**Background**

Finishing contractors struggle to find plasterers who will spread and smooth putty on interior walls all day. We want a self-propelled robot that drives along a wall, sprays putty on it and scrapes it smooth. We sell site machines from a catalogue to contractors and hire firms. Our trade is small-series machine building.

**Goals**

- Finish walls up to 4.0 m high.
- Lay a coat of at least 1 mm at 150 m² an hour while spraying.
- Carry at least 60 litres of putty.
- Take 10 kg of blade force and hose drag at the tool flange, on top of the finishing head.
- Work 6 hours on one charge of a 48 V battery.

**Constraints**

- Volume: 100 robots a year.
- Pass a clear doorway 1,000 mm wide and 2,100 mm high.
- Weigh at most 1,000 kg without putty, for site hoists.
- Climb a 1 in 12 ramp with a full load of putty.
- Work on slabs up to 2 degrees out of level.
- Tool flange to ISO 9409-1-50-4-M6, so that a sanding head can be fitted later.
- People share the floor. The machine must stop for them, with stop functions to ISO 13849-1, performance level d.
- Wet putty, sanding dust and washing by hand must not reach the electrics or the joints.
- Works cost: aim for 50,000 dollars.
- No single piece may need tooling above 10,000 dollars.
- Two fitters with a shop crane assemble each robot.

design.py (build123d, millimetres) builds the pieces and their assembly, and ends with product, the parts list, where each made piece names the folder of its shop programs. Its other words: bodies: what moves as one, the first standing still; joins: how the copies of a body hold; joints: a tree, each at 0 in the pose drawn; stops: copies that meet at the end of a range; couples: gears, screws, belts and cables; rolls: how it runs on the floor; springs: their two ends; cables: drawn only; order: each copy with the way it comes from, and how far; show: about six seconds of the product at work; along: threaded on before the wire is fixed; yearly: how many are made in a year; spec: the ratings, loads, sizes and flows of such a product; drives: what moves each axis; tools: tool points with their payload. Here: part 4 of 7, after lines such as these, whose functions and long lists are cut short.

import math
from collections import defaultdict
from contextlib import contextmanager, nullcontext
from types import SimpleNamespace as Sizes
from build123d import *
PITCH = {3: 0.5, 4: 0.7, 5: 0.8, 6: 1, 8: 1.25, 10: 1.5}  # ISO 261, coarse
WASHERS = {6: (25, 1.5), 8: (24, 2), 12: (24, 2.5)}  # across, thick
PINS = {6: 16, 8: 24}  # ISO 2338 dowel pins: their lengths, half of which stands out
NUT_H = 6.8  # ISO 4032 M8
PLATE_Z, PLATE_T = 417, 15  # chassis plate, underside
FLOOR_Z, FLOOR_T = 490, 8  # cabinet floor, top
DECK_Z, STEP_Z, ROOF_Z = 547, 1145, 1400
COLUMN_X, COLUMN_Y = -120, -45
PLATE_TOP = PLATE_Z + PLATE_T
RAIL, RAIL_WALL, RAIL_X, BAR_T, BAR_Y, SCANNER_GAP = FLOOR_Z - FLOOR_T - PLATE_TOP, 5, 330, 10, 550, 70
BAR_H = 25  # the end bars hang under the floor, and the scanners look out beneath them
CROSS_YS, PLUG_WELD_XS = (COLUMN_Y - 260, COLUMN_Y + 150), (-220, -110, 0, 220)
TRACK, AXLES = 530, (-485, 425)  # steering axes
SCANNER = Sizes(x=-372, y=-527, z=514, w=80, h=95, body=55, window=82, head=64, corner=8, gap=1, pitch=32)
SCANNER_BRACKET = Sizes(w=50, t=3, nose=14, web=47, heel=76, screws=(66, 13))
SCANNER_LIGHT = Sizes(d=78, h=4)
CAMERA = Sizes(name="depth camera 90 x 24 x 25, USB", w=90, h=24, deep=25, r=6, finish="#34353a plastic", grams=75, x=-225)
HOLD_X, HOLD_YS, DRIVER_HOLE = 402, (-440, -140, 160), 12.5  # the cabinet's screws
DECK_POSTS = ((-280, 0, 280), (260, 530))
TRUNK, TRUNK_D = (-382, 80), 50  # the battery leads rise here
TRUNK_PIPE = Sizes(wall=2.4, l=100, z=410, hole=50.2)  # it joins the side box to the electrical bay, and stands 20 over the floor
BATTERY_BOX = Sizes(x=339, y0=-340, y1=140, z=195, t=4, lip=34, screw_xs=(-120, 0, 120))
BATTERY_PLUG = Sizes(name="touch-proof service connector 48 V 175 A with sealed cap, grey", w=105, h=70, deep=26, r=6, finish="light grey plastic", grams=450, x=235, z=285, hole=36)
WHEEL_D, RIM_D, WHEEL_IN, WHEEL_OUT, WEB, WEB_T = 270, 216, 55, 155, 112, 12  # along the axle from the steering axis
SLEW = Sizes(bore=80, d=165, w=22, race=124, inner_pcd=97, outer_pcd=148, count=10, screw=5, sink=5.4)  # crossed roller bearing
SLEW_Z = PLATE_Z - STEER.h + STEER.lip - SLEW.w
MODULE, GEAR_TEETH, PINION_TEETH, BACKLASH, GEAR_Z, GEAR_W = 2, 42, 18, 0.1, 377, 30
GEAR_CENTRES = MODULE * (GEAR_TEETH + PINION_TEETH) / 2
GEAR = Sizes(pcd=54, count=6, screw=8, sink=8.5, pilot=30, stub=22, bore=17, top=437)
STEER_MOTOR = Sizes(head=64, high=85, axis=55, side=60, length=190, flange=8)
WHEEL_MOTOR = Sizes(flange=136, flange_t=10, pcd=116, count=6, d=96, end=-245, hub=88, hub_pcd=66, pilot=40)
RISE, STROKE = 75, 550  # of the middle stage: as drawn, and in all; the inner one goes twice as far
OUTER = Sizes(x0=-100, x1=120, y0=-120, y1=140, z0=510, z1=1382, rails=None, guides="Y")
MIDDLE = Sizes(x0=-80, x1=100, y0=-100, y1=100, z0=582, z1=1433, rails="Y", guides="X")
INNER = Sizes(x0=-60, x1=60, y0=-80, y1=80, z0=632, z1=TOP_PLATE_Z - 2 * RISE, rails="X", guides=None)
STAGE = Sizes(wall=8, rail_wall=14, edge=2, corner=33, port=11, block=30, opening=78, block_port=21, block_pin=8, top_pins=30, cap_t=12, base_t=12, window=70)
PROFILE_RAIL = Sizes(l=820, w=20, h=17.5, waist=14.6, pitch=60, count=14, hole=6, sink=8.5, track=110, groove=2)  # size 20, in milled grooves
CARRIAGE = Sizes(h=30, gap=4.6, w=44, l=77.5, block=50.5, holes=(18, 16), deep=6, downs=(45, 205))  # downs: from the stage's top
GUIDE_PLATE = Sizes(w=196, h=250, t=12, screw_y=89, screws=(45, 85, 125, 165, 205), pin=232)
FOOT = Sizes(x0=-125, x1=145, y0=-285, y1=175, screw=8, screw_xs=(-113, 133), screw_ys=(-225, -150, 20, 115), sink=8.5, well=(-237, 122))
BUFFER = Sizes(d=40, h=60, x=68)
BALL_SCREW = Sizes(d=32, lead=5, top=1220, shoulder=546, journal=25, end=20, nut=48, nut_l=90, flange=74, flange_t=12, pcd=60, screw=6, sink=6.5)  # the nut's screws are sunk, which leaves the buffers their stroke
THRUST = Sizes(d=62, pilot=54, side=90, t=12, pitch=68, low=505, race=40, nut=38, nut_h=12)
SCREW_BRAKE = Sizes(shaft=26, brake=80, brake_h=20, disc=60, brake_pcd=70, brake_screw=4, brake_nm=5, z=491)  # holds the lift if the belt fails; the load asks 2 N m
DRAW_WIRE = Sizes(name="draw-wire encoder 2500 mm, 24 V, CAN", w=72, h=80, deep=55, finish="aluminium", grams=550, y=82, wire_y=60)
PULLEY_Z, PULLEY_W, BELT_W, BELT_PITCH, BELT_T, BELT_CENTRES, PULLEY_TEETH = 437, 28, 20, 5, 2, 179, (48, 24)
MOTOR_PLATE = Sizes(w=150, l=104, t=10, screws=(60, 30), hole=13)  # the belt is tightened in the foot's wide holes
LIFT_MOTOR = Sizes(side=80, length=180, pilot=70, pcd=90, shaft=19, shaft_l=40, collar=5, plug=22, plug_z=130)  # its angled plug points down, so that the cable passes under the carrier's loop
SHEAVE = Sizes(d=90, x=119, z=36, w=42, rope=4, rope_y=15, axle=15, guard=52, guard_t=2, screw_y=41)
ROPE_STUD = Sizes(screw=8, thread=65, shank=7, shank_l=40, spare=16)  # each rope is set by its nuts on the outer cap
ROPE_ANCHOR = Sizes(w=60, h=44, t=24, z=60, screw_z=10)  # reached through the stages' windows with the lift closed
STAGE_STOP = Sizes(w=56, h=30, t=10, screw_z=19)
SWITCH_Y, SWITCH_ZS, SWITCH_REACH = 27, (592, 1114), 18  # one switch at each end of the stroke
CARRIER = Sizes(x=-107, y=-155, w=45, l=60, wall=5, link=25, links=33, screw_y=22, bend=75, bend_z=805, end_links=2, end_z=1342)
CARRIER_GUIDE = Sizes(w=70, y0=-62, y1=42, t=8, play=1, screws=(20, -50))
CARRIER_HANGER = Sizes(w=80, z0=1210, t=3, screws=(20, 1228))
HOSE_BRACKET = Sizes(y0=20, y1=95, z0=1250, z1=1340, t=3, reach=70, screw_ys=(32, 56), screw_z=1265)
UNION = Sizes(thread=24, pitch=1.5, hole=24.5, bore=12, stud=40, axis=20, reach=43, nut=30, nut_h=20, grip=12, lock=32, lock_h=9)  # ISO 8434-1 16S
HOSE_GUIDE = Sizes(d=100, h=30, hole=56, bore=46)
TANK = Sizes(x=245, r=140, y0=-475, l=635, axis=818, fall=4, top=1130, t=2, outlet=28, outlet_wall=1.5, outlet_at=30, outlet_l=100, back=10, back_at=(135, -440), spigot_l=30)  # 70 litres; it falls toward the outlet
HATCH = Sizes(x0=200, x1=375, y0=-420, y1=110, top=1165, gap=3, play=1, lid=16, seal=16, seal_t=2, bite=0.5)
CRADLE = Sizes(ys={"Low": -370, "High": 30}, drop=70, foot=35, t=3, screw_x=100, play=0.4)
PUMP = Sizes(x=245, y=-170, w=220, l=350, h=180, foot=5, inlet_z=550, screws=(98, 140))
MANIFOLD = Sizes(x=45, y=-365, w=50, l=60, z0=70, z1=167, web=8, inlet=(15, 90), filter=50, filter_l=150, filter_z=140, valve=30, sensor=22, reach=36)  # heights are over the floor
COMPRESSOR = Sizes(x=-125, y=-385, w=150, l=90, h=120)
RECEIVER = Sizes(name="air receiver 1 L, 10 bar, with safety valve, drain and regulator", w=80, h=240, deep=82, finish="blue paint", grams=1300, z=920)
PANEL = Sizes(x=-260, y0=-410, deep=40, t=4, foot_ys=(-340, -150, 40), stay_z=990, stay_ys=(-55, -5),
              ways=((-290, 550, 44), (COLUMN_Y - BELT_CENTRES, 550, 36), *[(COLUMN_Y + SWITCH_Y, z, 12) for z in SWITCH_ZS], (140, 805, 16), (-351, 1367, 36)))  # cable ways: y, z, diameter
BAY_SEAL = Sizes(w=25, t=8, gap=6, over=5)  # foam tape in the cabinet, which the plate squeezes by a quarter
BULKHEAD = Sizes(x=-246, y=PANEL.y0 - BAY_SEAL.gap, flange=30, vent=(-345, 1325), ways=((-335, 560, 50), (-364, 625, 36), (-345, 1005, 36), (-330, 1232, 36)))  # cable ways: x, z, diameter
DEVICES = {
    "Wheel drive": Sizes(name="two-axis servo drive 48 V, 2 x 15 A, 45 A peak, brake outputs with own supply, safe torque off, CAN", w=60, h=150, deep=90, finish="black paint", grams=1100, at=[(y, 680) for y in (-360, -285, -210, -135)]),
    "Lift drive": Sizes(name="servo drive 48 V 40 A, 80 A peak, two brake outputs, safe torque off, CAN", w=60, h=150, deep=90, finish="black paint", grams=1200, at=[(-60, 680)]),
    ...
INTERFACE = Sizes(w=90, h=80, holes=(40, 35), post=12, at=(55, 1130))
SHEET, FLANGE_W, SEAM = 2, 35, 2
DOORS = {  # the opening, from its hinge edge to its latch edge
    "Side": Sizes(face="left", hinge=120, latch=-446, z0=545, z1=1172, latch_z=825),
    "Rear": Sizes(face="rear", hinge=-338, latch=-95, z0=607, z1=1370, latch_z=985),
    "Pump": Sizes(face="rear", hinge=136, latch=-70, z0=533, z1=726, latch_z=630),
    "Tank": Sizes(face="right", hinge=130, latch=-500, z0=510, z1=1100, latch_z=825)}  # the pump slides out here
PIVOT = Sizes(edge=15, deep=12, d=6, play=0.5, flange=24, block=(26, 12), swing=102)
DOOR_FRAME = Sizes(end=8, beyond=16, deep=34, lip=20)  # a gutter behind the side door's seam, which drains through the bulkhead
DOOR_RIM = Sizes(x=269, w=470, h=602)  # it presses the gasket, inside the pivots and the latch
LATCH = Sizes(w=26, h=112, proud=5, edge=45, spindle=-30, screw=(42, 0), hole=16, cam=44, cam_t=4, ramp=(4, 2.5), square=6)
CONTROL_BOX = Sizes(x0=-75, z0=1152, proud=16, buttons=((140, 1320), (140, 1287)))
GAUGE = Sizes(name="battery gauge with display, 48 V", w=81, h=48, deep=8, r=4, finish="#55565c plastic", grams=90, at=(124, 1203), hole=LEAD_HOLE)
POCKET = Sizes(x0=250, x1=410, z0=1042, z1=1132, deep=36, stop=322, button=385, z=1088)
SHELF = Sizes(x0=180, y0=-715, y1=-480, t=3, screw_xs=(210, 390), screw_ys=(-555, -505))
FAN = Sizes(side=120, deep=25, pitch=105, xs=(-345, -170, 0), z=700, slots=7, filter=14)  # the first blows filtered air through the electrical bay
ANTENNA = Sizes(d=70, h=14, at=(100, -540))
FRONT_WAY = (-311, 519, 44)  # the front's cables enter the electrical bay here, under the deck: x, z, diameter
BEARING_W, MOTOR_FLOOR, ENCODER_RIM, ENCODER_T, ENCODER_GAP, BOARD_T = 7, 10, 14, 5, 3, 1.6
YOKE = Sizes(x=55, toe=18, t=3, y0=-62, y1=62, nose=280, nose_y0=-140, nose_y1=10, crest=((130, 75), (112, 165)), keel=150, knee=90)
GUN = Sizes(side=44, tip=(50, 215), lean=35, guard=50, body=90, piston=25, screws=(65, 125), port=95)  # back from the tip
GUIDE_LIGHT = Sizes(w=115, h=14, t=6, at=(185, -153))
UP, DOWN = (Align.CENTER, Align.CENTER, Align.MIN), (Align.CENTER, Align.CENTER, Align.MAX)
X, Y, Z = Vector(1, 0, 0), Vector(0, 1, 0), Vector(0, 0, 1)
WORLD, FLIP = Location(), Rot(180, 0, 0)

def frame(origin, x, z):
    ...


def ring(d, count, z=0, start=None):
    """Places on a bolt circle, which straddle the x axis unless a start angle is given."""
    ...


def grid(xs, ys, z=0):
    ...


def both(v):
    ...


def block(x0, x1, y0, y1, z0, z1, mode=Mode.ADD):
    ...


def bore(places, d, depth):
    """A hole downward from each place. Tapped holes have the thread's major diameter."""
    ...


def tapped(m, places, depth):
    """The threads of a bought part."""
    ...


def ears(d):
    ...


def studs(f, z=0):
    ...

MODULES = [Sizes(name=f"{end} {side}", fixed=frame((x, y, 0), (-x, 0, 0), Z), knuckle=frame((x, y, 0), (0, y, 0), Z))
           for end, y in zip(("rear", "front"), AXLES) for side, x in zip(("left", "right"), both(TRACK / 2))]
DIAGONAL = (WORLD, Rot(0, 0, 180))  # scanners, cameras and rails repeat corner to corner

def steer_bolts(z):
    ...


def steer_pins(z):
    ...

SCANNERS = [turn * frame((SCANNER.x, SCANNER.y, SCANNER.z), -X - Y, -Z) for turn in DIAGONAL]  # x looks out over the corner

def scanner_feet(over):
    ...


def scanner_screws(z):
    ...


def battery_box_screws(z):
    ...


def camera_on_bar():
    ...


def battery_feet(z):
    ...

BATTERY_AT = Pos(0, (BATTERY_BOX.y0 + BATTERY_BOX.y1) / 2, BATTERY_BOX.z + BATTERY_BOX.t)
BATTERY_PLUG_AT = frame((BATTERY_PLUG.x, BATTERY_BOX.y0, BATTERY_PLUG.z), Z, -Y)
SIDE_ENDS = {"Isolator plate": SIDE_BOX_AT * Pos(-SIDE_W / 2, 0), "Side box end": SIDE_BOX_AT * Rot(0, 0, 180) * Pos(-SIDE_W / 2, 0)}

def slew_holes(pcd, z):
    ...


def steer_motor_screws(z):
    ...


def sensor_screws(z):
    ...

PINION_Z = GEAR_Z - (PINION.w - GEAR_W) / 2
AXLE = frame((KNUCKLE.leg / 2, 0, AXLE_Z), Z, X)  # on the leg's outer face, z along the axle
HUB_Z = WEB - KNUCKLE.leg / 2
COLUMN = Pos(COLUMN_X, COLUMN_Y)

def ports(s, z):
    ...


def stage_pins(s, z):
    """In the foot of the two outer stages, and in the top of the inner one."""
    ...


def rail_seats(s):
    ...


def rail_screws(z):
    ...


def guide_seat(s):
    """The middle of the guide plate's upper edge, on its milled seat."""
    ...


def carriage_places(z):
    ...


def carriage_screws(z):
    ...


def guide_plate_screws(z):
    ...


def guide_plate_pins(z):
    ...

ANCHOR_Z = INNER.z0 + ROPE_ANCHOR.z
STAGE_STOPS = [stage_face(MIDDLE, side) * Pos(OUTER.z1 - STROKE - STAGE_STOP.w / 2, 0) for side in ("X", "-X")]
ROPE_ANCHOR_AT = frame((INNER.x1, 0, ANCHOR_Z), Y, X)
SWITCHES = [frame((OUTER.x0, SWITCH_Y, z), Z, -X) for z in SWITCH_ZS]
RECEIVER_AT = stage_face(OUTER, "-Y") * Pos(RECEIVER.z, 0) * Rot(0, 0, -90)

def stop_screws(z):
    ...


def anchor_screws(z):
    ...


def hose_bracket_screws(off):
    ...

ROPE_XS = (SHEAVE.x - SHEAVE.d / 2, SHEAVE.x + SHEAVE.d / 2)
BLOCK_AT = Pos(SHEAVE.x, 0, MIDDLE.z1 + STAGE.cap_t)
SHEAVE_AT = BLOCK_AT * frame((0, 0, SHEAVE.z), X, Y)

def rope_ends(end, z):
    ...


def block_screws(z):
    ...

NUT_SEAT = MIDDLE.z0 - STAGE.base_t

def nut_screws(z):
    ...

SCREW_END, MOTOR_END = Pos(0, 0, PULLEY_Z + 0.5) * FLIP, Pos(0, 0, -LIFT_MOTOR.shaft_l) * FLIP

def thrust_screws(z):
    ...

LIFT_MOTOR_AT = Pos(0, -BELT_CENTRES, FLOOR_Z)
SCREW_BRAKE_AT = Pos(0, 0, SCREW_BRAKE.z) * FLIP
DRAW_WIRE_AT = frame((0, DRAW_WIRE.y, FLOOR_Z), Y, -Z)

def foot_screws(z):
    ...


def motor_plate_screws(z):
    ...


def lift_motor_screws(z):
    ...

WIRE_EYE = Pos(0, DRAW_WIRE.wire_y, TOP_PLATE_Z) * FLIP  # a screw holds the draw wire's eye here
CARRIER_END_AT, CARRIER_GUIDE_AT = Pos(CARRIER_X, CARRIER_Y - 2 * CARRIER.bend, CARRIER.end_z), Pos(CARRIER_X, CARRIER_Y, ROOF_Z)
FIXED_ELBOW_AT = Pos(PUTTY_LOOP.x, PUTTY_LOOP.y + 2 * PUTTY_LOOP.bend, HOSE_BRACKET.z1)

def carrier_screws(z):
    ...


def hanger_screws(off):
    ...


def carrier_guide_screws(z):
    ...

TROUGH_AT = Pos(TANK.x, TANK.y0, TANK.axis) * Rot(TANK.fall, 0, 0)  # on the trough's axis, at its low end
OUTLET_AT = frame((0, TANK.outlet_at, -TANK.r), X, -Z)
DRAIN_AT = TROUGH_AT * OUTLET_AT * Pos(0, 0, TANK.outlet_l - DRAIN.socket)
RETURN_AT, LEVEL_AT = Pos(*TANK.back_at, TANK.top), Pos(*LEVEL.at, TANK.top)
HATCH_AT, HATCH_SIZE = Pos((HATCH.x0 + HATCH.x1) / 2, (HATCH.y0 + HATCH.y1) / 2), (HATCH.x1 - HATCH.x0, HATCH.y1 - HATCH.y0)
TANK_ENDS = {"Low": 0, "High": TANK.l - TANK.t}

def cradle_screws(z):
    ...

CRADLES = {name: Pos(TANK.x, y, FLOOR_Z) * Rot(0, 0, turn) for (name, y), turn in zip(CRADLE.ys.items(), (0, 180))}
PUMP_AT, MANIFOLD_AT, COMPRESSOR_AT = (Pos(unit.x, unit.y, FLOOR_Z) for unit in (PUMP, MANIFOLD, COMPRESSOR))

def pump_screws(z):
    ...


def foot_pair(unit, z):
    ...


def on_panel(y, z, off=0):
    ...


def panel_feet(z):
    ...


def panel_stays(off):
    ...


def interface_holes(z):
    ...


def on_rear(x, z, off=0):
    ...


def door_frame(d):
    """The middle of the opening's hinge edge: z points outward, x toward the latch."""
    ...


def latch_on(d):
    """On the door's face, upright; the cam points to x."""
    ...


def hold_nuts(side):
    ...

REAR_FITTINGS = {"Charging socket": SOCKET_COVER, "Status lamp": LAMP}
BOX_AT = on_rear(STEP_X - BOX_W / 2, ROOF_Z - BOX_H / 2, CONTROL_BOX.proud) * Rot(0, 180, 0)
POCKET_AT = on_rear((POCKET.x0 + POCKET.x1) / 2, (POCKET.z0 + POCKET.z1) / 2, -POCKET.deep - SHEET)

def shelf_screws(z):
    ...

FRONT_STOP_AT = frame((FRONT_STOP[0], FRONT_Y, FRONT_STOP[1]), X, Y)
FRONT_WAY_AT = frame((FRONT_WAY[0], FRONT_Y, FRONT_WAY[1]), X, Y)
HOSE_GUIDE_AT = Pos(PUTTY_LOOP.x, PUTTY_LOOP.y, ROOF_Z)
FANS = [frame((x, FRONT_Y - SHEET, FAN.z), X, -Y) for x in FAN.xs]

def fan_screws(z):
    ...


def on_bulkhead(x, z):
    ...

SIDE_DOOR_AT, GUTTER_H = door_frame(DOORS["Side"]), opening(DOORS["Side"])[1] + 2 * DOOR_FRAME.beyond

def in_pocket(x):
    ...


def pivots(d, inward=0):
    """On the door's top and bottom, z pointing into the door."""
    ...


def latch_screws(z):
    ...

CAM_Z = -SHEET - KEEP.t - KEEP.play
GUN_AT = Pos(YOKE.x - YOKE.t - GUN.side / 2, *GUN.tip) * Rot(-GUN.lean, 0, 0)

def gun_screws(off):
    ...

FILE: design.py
GUN_HOLES = [GUN_AT.inverse() * p for p in gun_screws(-YOKE.t)]


def make_spray_gun():
    """The tip is at the origin, and sprays along z in a fan that spreads in x."""
    g = GUN
    with BuildPart() as gun:
        block(*both(g.side / 2), *both(g.side / 2), -g.guard - g.body, -g.guard)
        chamfer(gun.edges().filter_by(Axis.Z), 3)
        with Locations((0, 0, -g.guard - g.body)):  # air piston
            Cylinder(18, g.piston, align=DOWN)
        with Locations((0, 0, -18)):  # tip guard, 7/8-14
            Cylinder(14, g.guard - 18, align=DOWN)
            Box(40, 16, 18, align=UP)
        Cone(1, 7, 14, align=DOWN, mode=Mode.SUBTRACT)
        bore(GUN_HOLES, 5, 10)
    return gun.part


def make_guide_light():
    with BuildPart() as light:
        with BuildSketch():
            RectangleRounded(GUIDE_LIGHT.w, GUIDE_LIGHT.h, 2)
        extrude(amount=GUIDE_LIGHT.t)
    return light.part


# ================================================================ assembly, in its order; screws without a lock nut are set in medium threadlocker
places, bodies, pieces = defaultdict(list), {"frame": []}, {}
joins, joints, couples, drives, stops, cables, walls, steps = [], [], [], [], [], [], [], [[]]


def way_of(place, local=Z):
    return Vector(*[round(v, 6) for v in (place * Pos(local)).position - place.position])


def copy(piece, place, body):
    places[piece].append(place)
    name = f"{piece}-{len(places[piece])}"
    bodies.setdefault(body, []).append(name)
    return name


def step(names, way, travel):
    way = Vector(way)
    behind = walls and way.dot(walls[-1][0]) < 0.5
    how = {"path": [list(way * travel), list(walls[-1][0] * -walls[-1][1]), list(walls[-1][2])]} if behind else {"from": list(way), "travel": travel}
    steps[-1].append({"put": names, **(how if steps[-1] else {})})


@contextmanager
def wall(outward, room, way_out):
    """What is fitted behind a wall comes in by way_out, room behind it."""
    walls.append((outward, room, way_out))
    yield
    walls.pop()


def fit(piece, place, body, way=None, travel=100, **joined):
    """Fits one copy, which comes from way (or along its own z), and joins it: weld=other, glue=[others] and so on."""
    name = copy(piece, place, body)
    step([name], way or way_of(place), travel)
    join(name, **joined)
    return name


def join(name, **joined):
    for kind, others in joined.items():
        joins.extend([name, other, kind] for other in ([others] if isinstance(others, str) else others))


def fit_unit(place, way, travel, *parts):
    """Fits the parts (piece, body) of one bought unit together."""
    names = [copy(piece, place, body) for piece, body in parts]
    step(names, way, travel)
    return names


def fit_all(piece, base, spots, body, travel, side=Z):
    """Fits a copy at each spot; those that come from one side share a step."""
    sides = defaultdict(list)
    for spot in spots:
        sides[tuple(way_of(base * spot, side))].append(copy(piece, base * spot, body))
    for way, names in sides.items():
        step(names, way, travel)
    return [name for names in sides.values() for name in names]


def screws(kind, m, length, base, spots, body):
    piece = f"{kind} screw M{m}x{length}"
    pieces[piece] = {"bought": f"{dict(Cap='ISO4762', Button='ISO7380', Sunk='ISO10642')[kind]} M{m}x{length}"}
    return fit_all(piece, base, spots, body, length + 2)


def pins(d, base, spots, body, holder):
    """Dowel pins, pressed halfway into the holder."""
    piece = f"Dowel pin {d}x{PINS[d]}"
    pieces[piece] = {"bought": f"ISO2338 {d}x{PINS[d]}"}
    join(holder, press=fit_all(piece, base, [spot * Pos(0, 0, -PINS[d] / 2) for spot in spots], body, PINS[d]))


def washers(m, base, spots, body):
    piece = f"Washer M{m}"
    bought(piece, "washer M{} {} x {}".format(m, *WASHERS[m]), "stainless steel", "stainless steel", 6)
    return fit_all(piece, base, spots, body, 10)


def end_screw(m, length, place, body):
    """A washer and a screw on a shaft's end."""
    washer, = washers(m, place, [WORLD], body)
    screws("Cap", m, length, place, [Pos(0, 0, WASHERS[m][1])], body)
    return washer


def standoffs(m, length, base, spots, body):
    piece = f"Standoff M{m}x{length}"
    stud = {"male": True, "d": m, "pitch": PITCH[m], "from": [0, 0, 0], "to": [0, 0, -2 * m]}
    bought(piece, f"hexagon standoff M{m} x {length}, male-female", "steel", "zinc steel", round(m * m * length / 50), [stud, *tapped(m, [Pos(0, 0, length)], 2.5 * m)])
    return fit_all(piece, base, spots, body, 3 * m)


@contextmanager
def group(name, way, travel):
    """What is fitted inside is built aside, and then put on as one."""
    steps.append([])
    yield
    built = steps.pop()
    steps[0].append({"group": name, "steps": built})
    step([f"@{name}"], way, travel)


def made(piece, material, finish, folder=None, **more):
    pieces[piece] = {"folder": folder or piece.lower().replace(" ", "_"), "material": material, "finish": finish, **more}


def bought(piece, name, material, finish, grams, threads=None, **more):
    pieces[piece] = {"bought": name, "material": material, "finish": finish, "grams": grams, **({"threads": threads} if threads else {}), **more}


def joint(name, kind, on, moves, place, span=None, **more):
    joints.append({"name": name, "type": kind, "on": on, "moves": moves, "at": list(place.position), "axis": list(way_of(place)), **({"range": list(span)} if span else {}), **more})


def wrap(piece, place, body):
    """Lays a belt, strap or sleeve round what is there."""
    name = copy(piece, place, body)
    steps[-1].append({"put": [name], "in_place": "wound"})
    return name


def route(bend, *runs):
    """A way along runs (body, frame, corner, corner, ...), with its corners rounded to the bend radius, as far as the legs allow."""
    corners = [(run[0], (run[1] * Pos(*point)).position) for run in runs for point in run[2:]]
    legs = [q - p for (_, p), (_, q) in zip(corners, corners[1:])]
    backs = [0, *(bend * math.tan(math.radians(a.get_angle(b)) / 2) for a, b in zip(legs, legs[1:])), 0]
    room = [min(1, (leg.length - 0.2) / max(u + v, 1e-6)) for leg, u, v in zip(legs, backs, backs[1:])]
    through = [(*corners[0], legs[0])]
    for k, ((body, p), a, b) in enumerate(zip(corners[1:], legs, legs[1:])):
        back = backs[k + 1] * min(room[k:k + 2])
        through += [(body, p - a.normalized() * back, a), (body, p + b.normalized() * back, b)] if back > 0.5 else [(body, p, b)]
    return through + [(*corners[-1], legs[-1])]


def lay(d, finish, through):
    """A cable or hose through marks (body, point, direction)."""
    apart = [mark for mark, following in zip(through, through[1:]) if (following[1] - mark[1]).length > 1] + through[-1:]
    cables.append({"d": d, "finish": finish, "through": [[body, [round(v, 2) for v in p], [round(v, 4) for v in way.normalized()]] for body, p, way in apart]})


def cable(d, finish, *runs, bend=None):
    lay(d, finish, route(bend or 3.4 * d, *runs))


def bush(hole, long, place, panel):
    piece = f"Cable bush {hole}x{long}"
    bought(piece, f"snap-in cable bush with sealing membrane for a hole of {hole}, {long} long", "TPE", "black plastic", round(hole * (long + 7) / 110) + 1)
    fit(piece, place, "frame", travel=long + 5, snap=panel)


def fit_device(piece, d, place, body="frame"):
    bought(piece, d.name, "plastic and metal", d.finish, d.grams)
    name = fit(piece, place, body, travel=d.deep + 20)
    screws("Cap", 4, 8, place, ears(d), body)
    return name


def fit_fitting(piece, f, place, t, body="frame"):
    bought(piece, f.name, "plastic and metal", f.finish, f.grams, tapped(4, studs(f), 7.5))
    name = fit(piece, place, body, travel=20)
    screws("Button", 4, 2 * int(t / 2 + 3), place, studs(f, -t), body)
    return name


def fit_button(piece, name, finish, place, t):
    thread = {"d": 22, "pitch": 1.5, "from": [0, 0, 0], "to": [0, 0, -14]}
    bought(piece, name, "plastic", finish, 30, [{"male": True, **thread}])
    bought("Contact block", "sealed contact block with fixing ring for 22 mm buttons, 2 contacts, 24 V 6 A", "plastic", "black plastic", 45, [{"male": False, **thread}])
    fit(piece, place, "frame", travel=20)
    fit("Contact block", place * Pos(0, 0, -t), "frame", -way_of(place), 16)


STEEL, STRONG_STEEL, STAINLESS, ALUMINIUM, CASTING = "mild steel S235", "structural steel S355", "stainless steel 304", "aluminium 6061-T6", "aluminium A356"
ORANGE, BLACK = "#f26a1b paint", "#232326 paint"


# ---------------------------------------------------------------- chassis
for piece in ("Chassis plate", "Floor plate", "Side rail", "Cross member", "End bar", "Battery box", "Battery box end", "Side box", *SIDE_ENDS, "Side box lid", "Scanner bracket"):
    made(piece, STEEL, BLACK)
RAIL_Z = PLATE_TOP + RAIL / 2
plate = fit("Chassis plate", WORLD, "frame")
rails = [fit("Side rail", turn * frame((-RAIL_X, BAR_Y - BAR_T / 2, RAIL_Z), X, -Y), "frame", Z, weld=plate) for turn in DIAGONAL]
rails += [fit("Cross member", frame((RAIL / 2 - RAIL_X, y, RAIL_Z), Y, X), "frame", Z, weld=plate) for y in CROSS_YS]
BAR_Z = FLOOR_Z - FLOOR_T - BAR_H / 2
BARS = [turn * Pos(RAIL / 4, -BAR_Y, BAR_Z) for turn in DIAGONAL]
bars = [fit("End bar", place, "frame", Z, weld=rail) for place, rail in zip(BARS, rails[1::-1])]
floor = fit("Floor plate", WORLD, "frame", weld=rails + bars)

bought("Scanner", f"2D safety laser scanner {SCANNER.w} x {SCANNER.w} x {SCANNER.h}, type 3, PL d, 270 deg, 24 V 6 W, Ethernet, two-channel zone outputs", "plastic and metal", "black plastic", 800, tapped(5, scanner_screws(0), 8))
bought("Scanner light", f"self-adhesive LED ring {SCANNER_LIGHT.d}, green, 24 V 1 W", "plastic", "#1f9e55 plastic", 15)
for k, place in enumerate(SCANNERS):
    fit("Scanner light", place * Pos(0, 0, SCANNER.z - PLATE_TOP) * FLIP, "frame", way_of(place, X), glue=plate)
    with group(f"scanner {k + 1}", Z, 120):
        fit("Scanner", place, "frame")
        fit("Scanner bracket", place, "frame", Z, 40)
        screws("Cap", 5, 10, place, scanner_screws(-SCANNER_BRACKET.t), "frame")
    screws("Cap", 6, 10, place, scanner_feet(SCANNER_BRACKET.t), "frame")
for place, y in zip(BARS, AXLES):
    with wall(way_of(place, -Y), BAR_Y - abs(y), Z * 80):
        fit_fitting("Depth camera", CAMERA, place * camera_on_bar(), BAR_T)

bought("Battery", "lithium iron phosphate battery 48 V 173 Ah with protection board and thermistors", "steel case", "dark grey paint", 80000, tapped(8, battery_feet(0), 15))
with group("battery", -Z, 250):
    shell = fit("Battery box", WORLD, "frame")
    box_ends = [fit("Battery box end", Pos(shift, 0, 0), "frame", X if shift else -X, 20, weld=shell) for shift in (0, 2 * BATTERY_BOX.x - BATTERY_BOX.t)]
    fit_fitting("Battery plug", BATTERY_PLUG, BATTERY_PLUG_AT, BATTERY_BOX.t)
    fit("Battery", BATTERY_AT, "frame", travel=250)
    screws("Cap", 8, 16, BATTERY_AT, battery_feet(-BATTERY_BOX.t), "frame")
screws("Cap", 8, 16, WORLD, battery_box_screws(PLATE_Z - BATTERY_BOX.t), "frame")

# ---------------------------------------------------------------- wheel modules
SLEWING = f"bolted crossed roller bearing {SLEW.bore} x {SLEW.d} x {SLEW.w}, sealed, static 50.9 kN"
STEERING = "right-angle planetary servo gear motor 48 V 400 W, 50 to 1, 54 N m, splined shaft, brake, encoder"
TRACTION = "planetary wheel servo gear motor 48 V 400 W, 80 to 1, 90 N m, brake, encoder, double lip seal"
SENSING = "hollow-shaft absolute encoder 38, bore 22, 14 bit"
bought("Slewing outer ring", SLEWING, "bearing steel", "blackened steel", 1479)
bought("Slewing inner ring", SLEWING, "bearing steel", "ground steel", 1121)
bought("Steering motor", STEERING, "aluminium and steel", "black paint", 4300)
bought("Steering motor shaft", STEERING, "alloy steel", "bright steel", 210, tapped(6, [Pos(0, 0, 0.3) * FLIP], 17))
bought("Wheel motor", TRACTION, "aluminium and steel", "#55524e paint", 9500)
bought("Wheel hub", TRACTION, "alloy steel", "bright steel", 1800, tapped(8, ring(WHEEL_MOTOR.hub_pcd, WHEEL_MOTOR.count, HUB_Z), 13.5))
bought("Angle sensor", SENSING, "aluminium", "black plastic", 50)
bought("Angle sensor hub", SENSING, "steel", "bright steel", 25)
made("Steering housing", ALUMINIUM, "#303036 paint")
made("Steering gear", "alloy steel 42CrMo4", "steel")
made("Steering pinion", "alloy steel 42CrMo4", "steel")
made("Knuckle", "ductile iron", "#d9d9d6 paint")
made("Rim", CASTING, "#f4f4f2 paint")
made("Tyre", "rubber NR", "#a9a9a7 rubber")
wheels = []
for m in MODULES:
    turn, wheel, pinion, axle = f"{m.name} steering", f"{m.name} wheel", f"{m.name} pinion", m.knuckle * AXLE
    outward, gearbox = way_of(axle), m.fixed * Pos(GEAR_CENTRES, 0, PLATE_Z)
    mesh = 180 + 180 / PINION_TEETH - way_of(m.fixed, X).cross(outward).Z * 90 * GEAR_TEETH / PINION_TEETH
    pins(8, m.fixed, [p * FLIP for p in steer_pins(PLATE_Z)], "frame", plate)
    with group(f"{m.name} module", -Z, 60):
        fit("Knuckle", m.knuckle, turn)
        step([copy("Slewing outer ring", m.fixed, "frame"), copy("Slewing inner ring", m.knuckle, turn)], Z, 40)
        screws("Cap", SLEW.screw, 25, m.knuckle, slew_holes(SLEW.inner_pcd, SLEW_Z + SLEW.w - SLEW.sink), turn)
        gear = fit("Steering gear", m.knuckle, turn, travel=20)
        screws("Cap", GEAR.screw, 35, m.knuckle, ring(GEAR.pcd, GEAR.count, GEAR_Z + GEAR_W - GEAR.sink), turn)
        fit("Steering housing", m.fixed, "frame", travel=80)
        screws("Cap", SLEW.screw, 25, m.fixed, [p * FLIP for p in slew_holes(SLEW.outer_pcd, SLEW_Z + SLEW.sink)], "frame")
        _, hub = fit_unit(m.fixed * Pos(0, 0, PLATE_Z), Z, 30, ("Angle sensor", "frame"), ("Angle sensor hub", turn))
        places["Angle sensor hub"][-1] *= Pos(0, 0, 1)
        join(hub, glue=gear)  # retaining compound
        screws("Cap", 3, 10, m.fixed, sensor_screws(PLATE_Z + 3), "frame")
        motor = fit_unit(axle, outward, 280, ("Wheel motor", turn), ("Wheel hub", wheel))
        screws("Cap", 8, 25, axle, ring(WHEEL_MOTOR.pcd, WHEEL_MOTOR.count, WHEEL_MOTOR.flange_t), turn)
        with group(wheel, outward, 120):
            rim = fit("Rim", axle * Pos(0, 0, HUB_Z), wheel)
            tyre = fit("Tyre", axle * Pos(0, 0, HUB_Z + (WHEEL_IN + WHEEL_OUT) / 2 - WEB), wheel, -outward, 110, glue=rim)
        screws("Cap", 8, 25, axle, ring(WHEEL_MOTOR.hub_pcd, WHEEL_MOTOR.count, HUB_Z + WEB_T), wheel)
    screws("Cap", 8, 30, m.fixed, steer_bolts(PLATE_TOP), "frame")
    pinion_at = m.fixed * Pos(GEAR_CENTRES, 0, PINION_Z) * Rot(0, 0, mesh)
    with group(f"{m.name} steering drive", Z, 130):
        case, shaft = copy("Steering motor", gearbox, "frame"), copy("Steering motor shaft", pinion_at, pinion)
        step([case, shaft], Z, 0)
        small = fit("Steering pinion", pinion_at, pinion, -Z, 40)
        washers(6, pinion_at, [FLIP], pinion)
        screws("Button", 6, 16, pinion_at * FLIP, [Pos(0, 0, WASHERS[6][1])], pinion)
    screws("Cap", 6, 20, m.fixed, steer_motor_screws(PLATE_Z + STEER_MOTOR.flange), "frame")
    joint(turn, "hinge", "frame", turn, m.fixed * Pos(0, 0, SLEW_Z), both(90))
    joint(pinion, "hinge", "frame", pinion, gearbox)
    joint(wheel, "hinge", turn, wheel, frame((axle * Pos(0, 0, HUB_Z)).position, X, Y))
    couples.append({"follows": pinion, "drive": turn, "ratio": -GEAR_TEETH / PINION_TEETH, "between": [small, gear]})
    drives.append({"joint": turn, "by": [case, shaft], "rated": 120, "peak": 250, "speed": 60, "brake": True})
    drives.append({"joint": wheel, "by": motor, "rated": 90, "peak": 220, "speed": 212, "brake": True})
    wheels.append([wheel, tyre])


# ---------------------------------------------------------------- lift
MIDDLE_AT, INNER_AT = COLUMN * Pos(0, 0, RISE), COLUMN * Pos(0, 0, 2 * RISE)
SCREW_SET = f"rolled ball screw {BALL_SCREW.d} x {BALL_SCREW.lead}, machined end, counterbored flange nut with safety thread"
SCREW_BEARING = f"fixed bearing unit for ball screws, paired angular contact bearings, bore {BALL_SCREW.journal}"
LIFTING = "servo motor 48 V 1 kW, 3.2 N m, 3000 rpm, brake, multiturn encoder"
ROPE_BLOCK = f"guarded wire rope block, twin sheave {SHEAVE.d} on ball bearings"
GUIDING = f"profile rail {PROFILE_RAIL.w} x {PROFILE_RAIL.l} with two sealed carriages, 17.8 kN each"
HOLDING = f"spring-applied brake {SCREW_BRAKE.brake_nm} N m, 48 V, keyed hub {BALL_SCREW.end}"
CARRYING = f"closed cable carrier {CARRIER.w} x {CARRIER.l}, bend radius {CARRIER.bend}, 1650 long, with dividers and end links"
LOCK_THREAD = {"d": BALL_SCREW.journal, "pitch": 1.5}
made("Outer stage", "aluminium 6063-T6", "anodised aluminium")
made("Middle stage", "aluminium 6063-T6", "#8d939e anodised")
made("Inner stage", "aluminium 6063-T6", "#1e1e20 anodised")
made("Column foot", STEEL, BLACK)
made("Motor plate", STEEL, BLACK)
made("Hose bracket", STEEL, BLACK)
made("Outer cap", STRONG_STEEL, BLACK)
made("Middle cap", STRONG_STEEL, BLACK)
for piece in ("Stage base", "Stage stop", "Rope anchor", "Guide plate", "Top plate", "Carrier bracket"):
    made(piece, ALUMINIUM, "aluminium")
for piece in ("Outer wiper", "Middle wiper"):
    made(piece, "felt", "dark grey felt")
bought("Ball screw", SCREW_SET, "hardened steel", "bright steel", 4100, [{"male": True, **LOCK_THREAD, "from": [0, 0, THRUST.low + 3], "to": [0, 0, SCREW_BRAKE.z]}, *tapped(8, [SCREW_END], 18)])
bought("Ball nut", SCREW_SET, "hardened steel", "bright steel", 950)
bought("Screw bearing", SCREW_BEARING, "steel", "blackened steel", 1050)
bought("Screw bearing sleeve", SCREW_BEARING, "bearing steel", "ground steel", 270)
bought("Lock nut", "precision lock nut M25 x 1.5 with locking screws", "steel", "blackened steel", 55, [{"male": False, **LOCK_THREAD, "from": [0, 0, THRUST.nut_h], "to": [0, 0, 0]}])
bought("Buffer", f"polyurethane end buffer {BUFFER.d} x {BUFFER.h}, 90 Shore A, with M8 stud", "polyurethane and steel", "black plastic", 110, [{"male": True, "d": 8, "pitch": PITCH[8], "from": [0, 0, 0], "to": [0, 0, -16]}])
bought("Lift motor", LIFTING, "aluminium and steel", "black paint", 3800, tapped(6, lift_motor_screws(0), 14))
bought("Lift motor shaft", LIFTING, "alloy steel", "bright steel", 250, tapped(6, [MOTOR_END], 16))
for piece, teeth, d in (("Screw pulley", PULLEY_TEETH[0], BALL_SCREW.end), ("Motor pulley", PULLEY_TEETH[1], LIFT_MOTOR.shaft)):
    bought(piece, f"toothed pulley HTD 5M, {teeth} teeth, {BELT_W} wide, bore {d} with keyway", "aluminium", "aluminium", round(teeth * teeth / 7))
bought("Belt", f"toothed belt HTD 5M, 540 long, {BELT_W} wide", "rubber CR", "black rubber", 42)
bought("Screw brake", HOLDING, "steel and copper", "blackened steel", 460)
bought("Screw brake hub", HOLDING, "steel with friction lining", "bright steel", 130)
bought("Profile rail", GUIDING, "bearing steel", "ground steel", 1810)
bought("Carriage", GUIDING, "bearing steel", "ground steel", 300, tapped(5, carriage_screws(CARRIAGE.h), CARRIAGE.deep))
bought("Rope block", ROPE_BLOCK, "steel", "black paint", 850)
bought("Sheave axle", ROPE_BLOCK, "steel", "chrome", 100)
bought("Sheave", ROPE_BLOCK, "aluminium and steel", "blackened steel", 800)
bought("Lift switch", "inductive switch M12 with lock nut, 4 mm on all metals, 24 V", "brass and plastic", "nickel", 30, [{"male": True, "d": 12, "pitch": 1, "from": [0, 0, 0], "to": [0, 0, -SWITCH_REACH]}])
bought("Rope stud", f"swaged stud terminal M{ROPE_STUD.screw} for {SHEAVE.rope} mm wire rope, 9 kN", "stainless steel", "stainless steel", 35,
       [{"male": True, "d": ROPE_STUD.screw, "pitch": PITCH[ROPE_STUD.screw], "from": [0, 0, 0], "to": [0, 0, -ROPE_STUD.thread]}])
pieces["Rope nut"] = {"bought": f"ISO4032 M{ROPE_STUD.screw}"}
STUD_THREAD = {"d": 16, "pitch": 1.5, "from": [0, 0, 0], "to": [0, 0, -14]}
bought("Hose elbow", "swivel elbow block with two G1/2 ports, 35 MPa, blind M16 mounting stud", "steel", "chrome", 190, [{"male": True, **STUD_THREAD}])
UNION_THREAD = {"d": UNION.thread, "pitch": UNION.pitch}
bought("Bulkhead elbow", "bulkhead elbow ISO 8434-1 16S, M24 x 1.5, 40 MPa, with pipe nut and cutting ring", "stainless steel", "stainless steel", 290, [{"male": True, **UNION_THREAD, "from": [0, 0, 0], "to": [0, 0, -UNION.stud]}])
bought("Bulkhead nut", "bulkhead lock nut ISO 8434-1 M24 x 1.5", "stainless steel", "stainless steel", 30, [{"male": False, **UNION_THREAD, "from": [0, 0, UNION.lock_h], "to": [0, 0, 0]}])
bought("Hose end", "crimped hose end DKOS DN 12 with swivel nut M24 x 1.5 and O-ring cone, 40 MPa", "stainless steel", "stainless steel", 190, [{"male": False, **UNION_THREAD, "from": [0, 0, UNION.grip], "to": [0, 0, 0]}])
bought("Panel nut", "thin panel nut M16 x 1.5", "brass", "nickel", 9, [{"male": False, **STUD_THREAD, "from": [0, 0, 5], "to": [0, 0, 0]}])
for piece, links in (("Cable carrier", CARRIER.links), ("Cable carrier end", CARRIER.end_links)):
    bought(piece, CARRYING, "PA6", "black plastic", 33 * links, tapped(5, carrier_screws(0), 14))


def fit_rails(s, base, body, outer, outer_base, outer_body):
    """Screws the rails into the stage s, and slides on the carriages of the stage round it."""
    fit_all("Profile rail", base, rail_seats(s), body, 30)
    screws("Cap", 5, 20, base, [seat * p for seat in rail_seats(s) for p in rail_screws(PROFILE_RAIL.h - PROFILE_RAIL.sink)], body)
    for place in carriage_places(-CARRIAGE.h)[::-1]:
        fit("Carriage", outer_base * guide_seat(outer) * place, outer_body, Z, 2 * GUIDE_PLATE.h)


def fit_guide_plate(s, stage, base, body):
    seat, t = base * guide_seat(s), GUIDE_PLATE.t
    pins(6, seat, guide_plate_pins(0), body, stage)
    fit("Guide plate", seat, body, travel=30)
    screws("Cap", 6, 16, seat, guide_plate_screws(t - 6.4), body)
    screws("Cap", 5, 12, seat, [place * p for place in carriage_places(t - 5.4) for p in carriage_screws(0)], body)


def cap_stage(name, s, base, body):
    top = s.z1 + STAGE.cap_t
    cap = fit(f"{name} cap", base, body, travel=500)
    screws("Sunk", 8, 30, base, ports(s, top), body)
    fit(f"{name} wiper", base * Pos(0, 0, top), body, travel=500, glue=cap)
    return cap


def fit_rope_ends(name, end, base, low, high, spare, body):
    """Each rope's stud goes down through a plate, with a nut on either side."""
    for k, place in enumerate(rope_ends(end, 0)):
        with group(f"{name} rope end {k + 1}", Z, ROPE_STUD.thread):
            fit("Rope stud", base * place * Pos(0, 0, high + spare), body)
            fit("Rope nut", base * place * Pos(0, 0, high), body, -Z, ROPE_STUD.thread)
    fit_all("Rope nut", base, [p * FLIP for p in rope_ends(end, low)], body, ROPE_STUD.thread / 2 + 8)
    return high + spare + ROPE_STUD.shank_l

with group("column", Z, 100):
    inner_stage = fit("Inner stage", INNER_AT, "inner stage")
    with group("rope anchor", X, 40):
        fit("Rope anchor", INNER_AT * ROPE_ANCHOR_AT, "inner stage")
        LIVE_END = fit_rope_ends("live", 0, INNER_AT, ANCHOR_Z - ROPE_ANCHOR.h / 2, ANCHOR_Z + ROPE_ANCHOR.h / 2, NUT_H + 3, "inner stage")
    screws("Sunk", 8, 35, INNER_AT * ROPE_ANCHOR_AT, anchor_screws(ROPE_ANCHOR.t), "inner stage")
    pins(6, INNER_AT, stage_pins(INNER, INNER.z1), "inner stage", inner_stage)
    fit_rails(INNER, INNER_AT, "inner stage", MIDDLE, MIDDLE_AT, "middle stage")
    stage = fit("Middle stage", MIDDLE_AT, "middle stage", Z, 1100)
    fit_guide_plate(MIDDLE, stage, MIDDLE_AT, "middle stage")
    fit_rails(MIDDLE, MIDDLE_AT, "middle stage", OUTER, COLUMN, "frame")
    top_stops = fit_all("Stage stop", MIDDLE_AT, STAGE_STOPS, "middle stage", 20)
    screws("Sunk", 6, 16, MIDDLE_AT, [stop * p for stop in STAGE_STOPS for p in stop_screws(STAGE_STOP.t)], "middle stage")
    pins(6, MIDDLE_AT, [p * FLIP for p in stage_pins(MIDDLE, MIDDLE.z0)], "middle stage", stage)
    with group("ball screw", -Z, 600):
        stage_base = fit("Stage base", MIDDLE_AT, "middle stage")
        ball_screw, ball_nut = copy("Ball screw", COLUMN, "lift screw"), copy("Ball nut", MIDDLE_AT, "middle stage")
        step([ball_screw, ball_nut], -Z, 600)
        screws("Cap", BALL_SCREW.screw, 16, MIDDLE_AT, nut_screws(NUT_SEAT - BALL_SCREW.flange_t + BALL_SCREW.sink), "middle stage")
    screws("Cap", 8, 30, MIDDLE_AT, [p * FLIP for p in ports(MIDDLE, NUT_SEAT)], "middle stage")
    stage = fit("Outer stage", COLUMN, "frame", Z, 1250)
    fit_guide_plate(OUTER, stage, COLUMN, "frame")
    pins(6, COLUMN, [p * FLIP for p in stage_pins(OUTER, OUTER.z0)], "frame", stage)
    fit_all("Lift switch", COLUMN, SWITCHES, "frame", 20)
    with group("hose bracket", X, 30):
        fit("Hose bracket", WORLD, "frame")
        fit("Bulkhead elbow", FIXED_ELBOW_AT, "frame", travel=50)
        fit("Bulkhead nut", FIXED_ELBOW_AT * Pos(0, 0, -HOSE_BRACKET.t) * FLIP, "frame", travel=50)
    screws("Cap", 5, 10, WORLD, hose_bracket_screws(HOSE_BRACKET.t), "frame")
    fit("Hose end", FIXED_ELBOW_AT * Pos(0, 0, -UNION.stud), "frame", -Z, 30)
    outer_cap = cap_stage("Outer", OUTER, COLUMN, "frame")
    FIXED_END = fit_rope_ends("fixed", 1, COLUMN, OUTER.z1, OUTER.z1 + STAGE.cap_t, ROPE_STUD.spare, "frame")
    cap_stage("Middle", MIDDLE, MIDDLE_AT, "middle stage")
    step([copy("Rope block", MIDDLE_AT * BLOCK_AT, "middle stage"), copy("Sheave axle", MIDDLE_AT * SHEAVE_AT, "middle stage"), copy("Sheave", MIDDLE_AT * SHEAVE_AT, "sheave")], Z, 20)
    screws("Cap", 6, 16, MIDDLE_AT * BLOCK_AT, block_screws(5), "middle stage")
    with group("foot", -Z, 130):
        fit("Column foot", COLUMN, "frame")
        bearing, sleeve = copy("Screw bearing", COLUMN, "frame"), copy("Screw bearing sleeve", COLUMN * Pos(0, 0, THRUST.low), "lift screw")
        step([bearing, sleeve], Z, 40)
        screws("Cap", 8, 30, COLUMN, thrust_screws(OUTER.z0 + THRUST.t), "frame")
        buffers = fit_all("Buffer", COLUMN, grid(both(BUFFER.x), [0], OUTER.z0), "frame", 20)
    join(ball_screw, press=sleeve)
    screws("Cap", 8, 35, COLUMN, [p * FLIP for p in ports(OUTER, FLOOR_Z + FOOT.sink)], "frame")
    fit("Lock nut", COLUMN * Pos(0, 0, THRUST.low - THRUST.nut_h), "lift screw", -Z, 75)
    fit_unit(COLUMN * SCREW_BRAKE_AT, -Z, 60, ("Screw brake", "frame"), ("Screw brake hub", "lift screw"))
    screws("Cap", SCREW_BRAKE.brake_screw, 25, COLUMN * SCREW_BRAKE_AT, ring(SCREW_BRAKE.brake_pcd, 3, SCREW_BRAKE.brake_h), "frame")
    big_pulley = fit("Screw pulley", COLUMN * Pos(0, 0, PULLEY_Z), "lift screw", -Z, 35)
    end_screw(8, 16, COLUMN * Pos(0, 0, PULLEY_Z) * FLIP, "lift screw")
    fit("Motor plate", COLUMN * LIFT_MOTOR_AT, "frame", -Z, 60)
    washers(8, COLUMN * LIFT_MOTOR_AT, motor_plate_screws(OUTER.z0 - FLOOR_Z), "frame")
    screws("Cap", 8, 30, COLUMN * LIFT_MOTOR_AT, motor_plate_screws(OUTER.z0 - FLOOR_Z + WASHERS[8][1]), "frame")
    lift_motor = fit_unit(COLUMN * LIFT_MOTOR_AT, Z, 90, ("Lift motor", "frame"), ("Lift motor shaft", "lift motor"))
    screws("Cap", 6, 20, COLUMN * LIFT_MOTOR_AT, lift_motor_screws(-MOTOR_PLATE.t), "frame")
    small_pulley = fit("Motor pulley", COLUMN * Pos(0, -BELT_CENTRES, PULLEY_Z), "lift motor", -Z, 40)
    end_screw(6, 25, COLUMN * Pos(0, -BELT_CENTRES, PULLEY_Z) * FLIP, "lift motor")
    belt = wrap("Belt", COLUMN * Pos(0, 0, PULLEY_Z + PULLEY_W / 2), "frame")  # laid round the small pulley, and slid onto the large one with the motor pushed in
    fit_device("Draw-wire encoder", DRAW_WIRE, COLUMN * DRAW_WIRE_AT)
screws("Cap", FOOT.screw, 30, COLUMN, foot_screws(OUTER.z0), "frame")

LIFT_SPAN = (-RISE, STROKE - RISE)
joint("lift", "slide", "frame", "middle stage", MIDDLE_AT * Pos(0, 0, MIDDLE.z0), LIFT_SPAN)
joint("upper lift", "slide", "middle stage", "inner stage", INNER_AT * Pos(0, 0, INNER.z0), LIFT_SPAN)
joint("lift screw", "hinge", "frame", "lift screw", COLUMN * Pos(0, 0, FLOOR_Z))
joint("lift motor", "hinge", "frame", "lift motor", COLUMN * LIFT_MOTOR_AT)
joint("sheave", "hinge", "middle stage", "sheave", MIDDLE_AT * SHEAVE_AT)
couples += [{"follows": "lift screw", "drive": "lift", "ratio": -360 / BALL_SCREW.lead, "between": [ball_screw, ball_nut], "unit": True},
            {"follows": "lift motor", "drive": "lift screw", "between": [small_pulley, big_pulley], "belt": belt},
            {"follows": "upper lift", "drive": "lift", "ratio": 1, "cable": True}]
stops += [{"joint": "lift", "at": LIFT_SPAN[0], "between": [stage_base, buffers[0]]}, {"joint": "lift", "at": LIFT_SPAN[1], "between": [top_stops[0], outer_cap]}]
drives.append({"joint": "lift", "by": lift_motor, "rated": 6800, "peak": 10000, "speed": 125, "brake": True})  # the top plate goes twice as fast
for y in both(SHEAVE.rope_y):  # wire ropes, from stud to stud
    crest = SHEAVE_AT.position.Z + SHEAVE.d / 2
    cable(SHEAVE.rope, "steel", ("frame", COLUMN, (ROPE_XS[1], y, FIXED_END)), ("middle stage", MIDDLE_AT, (ROPE_XS[1], y, crest), (ROPE_XS[0], y, crest)), ("inner stage", INNER_AT, (ROPE_XS[0], y, LIVE_END)), bend=SHEAVE.d / 2)
cable(1, "steel", ("frame", COLUMN, (0, DRAW_WIRE.wire_y, FLOOR_Z)), ("inner stage", COLUMN * WIRE_EYE, (0, 0, 4)))  # the draw wire


# ---------------------------------------------------------------- putty, air and electrics
bought("Pump", "airless piston pump 48 V 3 kW, 25 MPa, 5 L/min, carbide seats, suction strainer", "steel and aluminium", "grey paint", 42000)
bought("Manifold", "filter manifold 25 MPa with pressure sensor, relief and prime valve", STAINLESS, "stainless steel", 3200)
bought("Compressor", "oil-free compressor 24 V 120 W, 7 bar, with check valve and pressure switch", "aluminium and steel", "black paint", 3400)
for piece, place, feet in (("Pump", PUMP_AT, pump_screws(PUMP.foot)), ("Manifold", MANIFOLD_AT, foot_pair(MANIFOLD, PUMP.foot)), ("Compressor", COMPRESSOR_AT, foot_pair(COMPRESSOR, PUMP.foot))):
    fit(piece, place, "frame")
    with wall(Y, MANIFOLD.l, Z * 1300) if piece == "Manifold" else nullcontext():
        screws("Cap", 6, 12, place, feet, "frame")
fit_device("Air receiver", RECEIVER, COLUMN * RECEIVER_AT)

for piece in ("Tank shell", "Tank top", "Hatch rim", "Tank lid", "Tank outlet", "Tank return", *[f"{name} tank {kind}" for name in TANK_ENDS for kind in ("end", "cradle")]):
    made(piece, STAINLESS, "stainless steel")
bought("Drain valve", "three-way ball valve DN 25 with weld socket and two hose tails", STAINLESS, "stainless steel", 900)
bought("Level sensor", "ultrasonic level sensor 24 V, M16 stud", "plastic", "black plastic", 60, [{"male": True, **STUD_THREAD}])
with group("tank", Z, 300):  # TIG welded tight
    shell = fit("Tank shell", TROUGH_AT, "frame")
    ends = [fit(f"{name} tank end", TROUGH_AT * Pos(0, along, 0), "frame", way_of(TROUGH_AT, Y if along else -Y), 20, weld=shell) for name, along in TANK_ENDS.items()]
    outlet = fit("Tank outlet", TROUGH_AT * OUTLET_AT * Pos(0, 0, -TANK.t), "frame", travel=20, weld=shell)
    fit("Drain valve", DRAIN_AT, "frame", travel=20, weld=outlet)
    with group("tank top", Z, 60):
        top = fit("Tank top", WORLD, "frame")
        fit("Tank return", RETURN_AT, "frame", travel=20, weld=top)
        rims = [fit("Hatch rim", HATCH_AT * Pos(0, 0, TANK.top) * turn, "frame", weld=top) for turn in DIAGONAL]
        fit("Level sensor", LEVEL_AT, "frame", travel=20)
        fit("Panel nut", LEVEL_AT * Pos(0, 0, -TANK.t) * FLIP, "frame", travel=20)
    join(top, weld=[shell, *ends])
    for name, place in CRADLES.items():
        fit(f"{name} tank cradle", place, "frame", -Z, weld=shell)
for place in CRADLES.values():
    with wall(way_of(place, Y), 60, X * 400):
        screws("Cap", 6, 10, place, cradle_screws(CRADLE.t), "frame")

made("Electrical plate", "galvanised steel DX51D", "zinc steel")
made("Interface board", "FR4", "green plastic")
STAY_L = COLUMN_X + OUTER.x0 - PANEL.x
standoffs(5, STAY_L, WORLD, panel_stays(-STAY_L - PANEL.t), "frame")
panel = fit("Electrical plate", WORLD, "frame")  # its foot is bedded in sealant
for y, z, hole in PANEL.ways:
    bush(hole, PANEL.t, on_panel(y, z), panel)
screws("Cap", 6, 10, WORLD, panel_feet(FLOOR_Z + PANEL.t), "frame")
screws("Cap", 5, 12, WORLD, panel_stays(0), "frame")
made("Carrier hanger", "galvanised steel DX51D", "zinc steel")
fit("Carrier hanger", WORLD, "frame", X, 30)
screws("Cap", 4, 8, WORLD, hanger_screws(CARRIER_HANGER.t), "frame")
fit("Cable carrier end", CARRIER_END_AT, "frame", X, 60)
screws("Cap", 5, 12, CARRIER_END_AT, carrier_screws(CARRIER_HANGER.t), "frame")
for piece, d in DEVICES.items():
    for at in d.at:
        fit_device(piece, d, on_panel(*at))
standoffs(3, INTERFACE.post, on_panel(*INTERFACE.at), interface_holes(0), "frame")
fit("Interface board", on_panel(*INTERFACE.at, INTERFACE.post), "frame", travel=20)
screws("Cap", 3, 6, on_panel(*INTERFACE.at), interface_holes(INTERFACE.post + BOARD_T), "frame")


# ---------------------------------------------------------------- cabinet
for piece in ("Corner panel", "Step panel", "Roof panel", "Control box", "Stop pocket", "Door keep", "Deck cover", "Bulkhead", "Door frame", "Door frame end", "Door rim", *[f"{name} door" for name in DOORS]):
    made(piece, "steel DC01", ORANGE)
made("Pivot block", STEEL, ORANGE)
made("Shelf", STEEL, BLACK)
made("Carrier guide", "acetal (POM)", "black plastic")
made("Hatch seal", "rubber EPDM", "black rubber")
for piece in ("Door gasket", "Side box gasket"):
    made(piece, "foam", "black foam")
bought("Bay seal", f"self-adhesive closed-cell EPDM foam tape {BAY_SEAL.w} x {BAY_SEAL.t} with a gliding skin", "foam", "black foam", 60)
bought("Trunk pipe", f"rigid PVC conduit {TRUNK_D} x {TRUNK_PIPE.wall}, {TRUNK_PIPE.l} long", "PVC", "black plastic", 50)
bought("Hose guide", f"snap-in hose lead-through {HOSE_GUIDE.bore} with a wiping lip", "TPE", "#4a4a4c plastic", 160)
LATCHING = f"swing handle latch {LATCH.w} x {LATCH.h} with detents at 0 and 90 degrees"
STOP_BUTTON = ("Stop button", "mushroom stop button 22 mm, 40 head, twist to release", "#d01818 plastic")
bought("Latch", LATCHING, "zinc", "black paint", 110, tapped(4, latch_screws(0), 7))
bought("Latch handle", LATCHING, "zinc and steel", "black paint", 50, tapped(4, [Pos(0, 0, CAM_Z - LATCH.cam_t) * FLIP], 10))
bought("Latch cam", f"ramped cam {LATCH.cam} x {LATCH.cam_t} with square hole {LATCH.square}", "steel", "zinc steel", 22)
bought("Pivot screw", f"shoulder screw {PIVOT.d} x 3, M5", "steel", "blackened steel", 4, [{"male": True, "d": 5, "pitch": PITCH[5], "from": [0, 0, -3], "to": [0, 0, -12]}])
bought("Fan", "filter fan 120 x 25, 24 V 5 W", "plastic", "black plastic", 190, tapped(4, fan_screws(0), 10))
bought("Outlet filter", f"louvred outlet filter {FAN.side} x {FAN.side} with mat", "plastic", "black plastic", 70, tapped(4, fan_screws(0), 10))
bought("Antenna", "dual-band puck antenna with M16 stud", "plastic", "black plastic", 90, [{"male": True, **STUD_THREAD}])


def clinch(panel, m, spots):
    pieces[f"Clinch nut M{m}"] = {"bought": f"CLINCH M{m}"}
    join(panel, press=fit_all(f"Clinch nut M{m}", WORLD, spots, "frame", 5))


def behind(outward, aside=0):
    return wall(outward, 70, Vector(aside, 0, -1000))


with group("cabinet", Z, 1300):
    corner = fit("Corner panel", WORLD, "frame")  # seams are TIG welded and ground flush
    fit("Control box", BOX_AT, "frame", -Y, 20, weld=corner)
    fit("Stop pocket", POCKET_AT, "frame", Y, 850, weld=corner)
    side = fit("Step panel", WORLD, "frame", Y, 850, weld=corner)
    keeps = {}
    for name, d in DOORS.items():
        at, sheet = door_frame(d), side if d.face == "right" else corner
        with behind(way_of(at)):
            for pivot in pivots(d):
                fit("Pivot block", at * pivot, "frame", -way_of(at), 10, weld=sheet)
            keeps[name] = fit("Door keep", at * latch_on(d) * Pos(LATCH.edge, LATCH.spindle, -SHEET), "frame", -way_of(at), 10, weld=sheet)
    bulkhead = fit("Bulkhead", WORLD, "frame", Y, 700, weld=corner)
    roof = fit("Roof panel", WORLD, "frame", Y, 800, weld=[corner, side, bulkhead])
    fit("Hose guide", HOSE_GUIDE_AT, "frame", travel=20, snap=roof)
    bush(FRONT_WAY[2], SHEET, FRONT_WAY_AT, roof)
    with behind(-X):
        clinch(corner, 6, hold_nuts(-1))
    with behind(X):
        clinch(side, 6, hold_nuts(1))
    with behind(-Y, -200):
        clinch(side, 5, [p * FLIP for p in shelf_screws(STEP_Z - SHEET)])
    with behind(-X):
        clinch(roof, 5, [CARRIER_GUIDE_AT * p * FLIP for p in carrier_guide_screws(-SHEET)])
    fit("Carrier guide", CARRIER_GUIDE_AT, "frame", travel=20)
    screws("Button", 5, 12, CARRIER_GUIDE_AT, carrier_guide_screws(CARRIER_GUIDE.t), "frame")
    for name, d in DOORS.items():
        at, door, latch = door_frame(d), f"{name.lower()} door", f"{name.lower()} latch"
        spindle = at * latch_on(d) * Pos(0, LATCH.spindle)
        if name == "Side":
            with group(door, way_of(at), 40):
                leaf = fit(f"{name} door", at, door)
                for turn in DIAGONAL:  # stitch welded, and sealed between the stitches
                    fit("Door rim", at * Pos(DOOR_RIM.x, 0, -SHEET) * FLIP * turn, door, travel=40, weld=leaf)
        else:
            fit(f"{name} door", at, door, travel=40)
        with behind(way_of(at)):
            fit_all("Pivot screw", at, pivots(d, SHEET + PIVOT.play), "frame", 14)
            lock = [copy("Latch", at * latch_on(d), door), copy("Latch handle", spindle, latch)]
            step(lock, way_of(at), 20)
            screws("Button", 4, 8, at * latch_on(d), latch_screws(-SHEET), door)
            with wall(way_of(at, -X), LATCH.cam, way_of(at) * -70):
                cam = fit("Latch cam", spindle, latch, -way_of(at), 12)
            screws("Button", 4, 8, spindle, [Pos(0, 0, CAM_Z - LATCH.cam_t) * FLIP], latch)
        joint(latch, "hinge", door, latch, spindle, (0, 90), holds_by=lock)
        joint(door, "hinge", "frame", door, at * pivots(d)[1], (0, PIVOT.swing), after={latch: 90}, holds_by=[cam, keeps[name]])
    fit("Antenna", Pos(*ANTENNA.at, ROOF_Z), "frame", travel=20)
    with behind(-Y, -200):
        fit("Panel nut", Pos(*ANTENNA.at, ROOF_Z - SHEET) * FLIP, "frame", travel=20)
        fit_button("Start button", "push button 22 mm, black", "black plastic", on_rear(*CONTROL_BOX.buttons[0], CONTROL_BOX.proud), SHEET)
        fit_button("Reset button", "lit push button 22 mm, amber, 24 V", "#f0a010 plastic", on_rear(*CONTROL_BOX.buttons[1], CONTROL_BOX.proud), SHEET)
        fit_fitting("Battery gauge", GAUGE, on_rear(*GAUGE.at, CONTROL_BOX.proud), SHEET)
        fit_button(*STOP_BUTTON, in_pocket(POCKET.stop), SHEET)
        fit_button("Brake release button", "push button 22 mm, white", "white plastic", in_pocket(POCKET.button), SHEET)
        for piece, f in REAR_FITTINGS.items():
            fit_fitting(piece, f, on_rear(*f.at), SHEET)
    with behind(Y, 150):
        fit_button(*STOP_BUTTON, FRONT_STOP_AT, SHEET)
    with wall(Y, FAN.deep, Vector(150, 0, -1000)):
        for place in FANS:
            fit("Fan", place, "frame", travel=20)
            screws("Button", 4, 10, place, fan_screws(-SHEET), "frame")
    with behind(-X):
        fit("Outlet filter", on_bulkhead(*BULKHEAD.vent), "frame", travel=40)
        screws("Button", 4, 10, on_bulkhead(*BULKHEAD.vent), fan_screws(-SHEET), "frame")
    with group("door frame", X, 80):
        gutter = fit("Door frame", SIDE_DOOR_AT, "frame")
        fit("Door frame end", SIDE_DOOR_AT * Pos(-DOOR_FRAME.end, 0, -DOOR_FRAME.deep), "frame", Y, 20, weld=gutter)
        fit("Door gasket", SIDE_DOOR_AT * Pos(DOOR_RIM.x, 0, SHEET - DOOR_FRAME.deep), "frame", travel=40, glue=gutter)
    join(gutter, glue=corner)  # polyurethane under its lips, and a bead of it along both ends
    fit("Bay seal", WORLD, "frame", X, 60, glue=[bulkhead, roof])
    for *at, hole in BULKHEAD.ways:
        bush(hole, SHEET, on_bulkhead(*at), bulkhead)
    fit("Shelf", WORLD, "frame", travel=20)
    screws("Button", 5, 8, WORLD, shelf_screws(STEP_Z + SHELF.t), "frame")
screws("Cap", 6, 16, WORLD, [p * FLIP for p in grid(both(HOLD_X), HOLD_YS, FLOOR_Z - FLOOR_T)], "frame")
fit("Hatch seal", HATCH_AT * Pos(0, 0, STEP_Z), "frame", travel=30, glue=side)
fit("Tank lid", HATCH_AT * Pos(0, 0, HATCH.top + TANK.t) * FLIP, "frame", Z, 30, rests=rims)
standoffs(5, DECK_Z - SHEET - FLOOR_Z, WORLD, grid(*DECK_POSTS, FLOOR_Z), "frame")
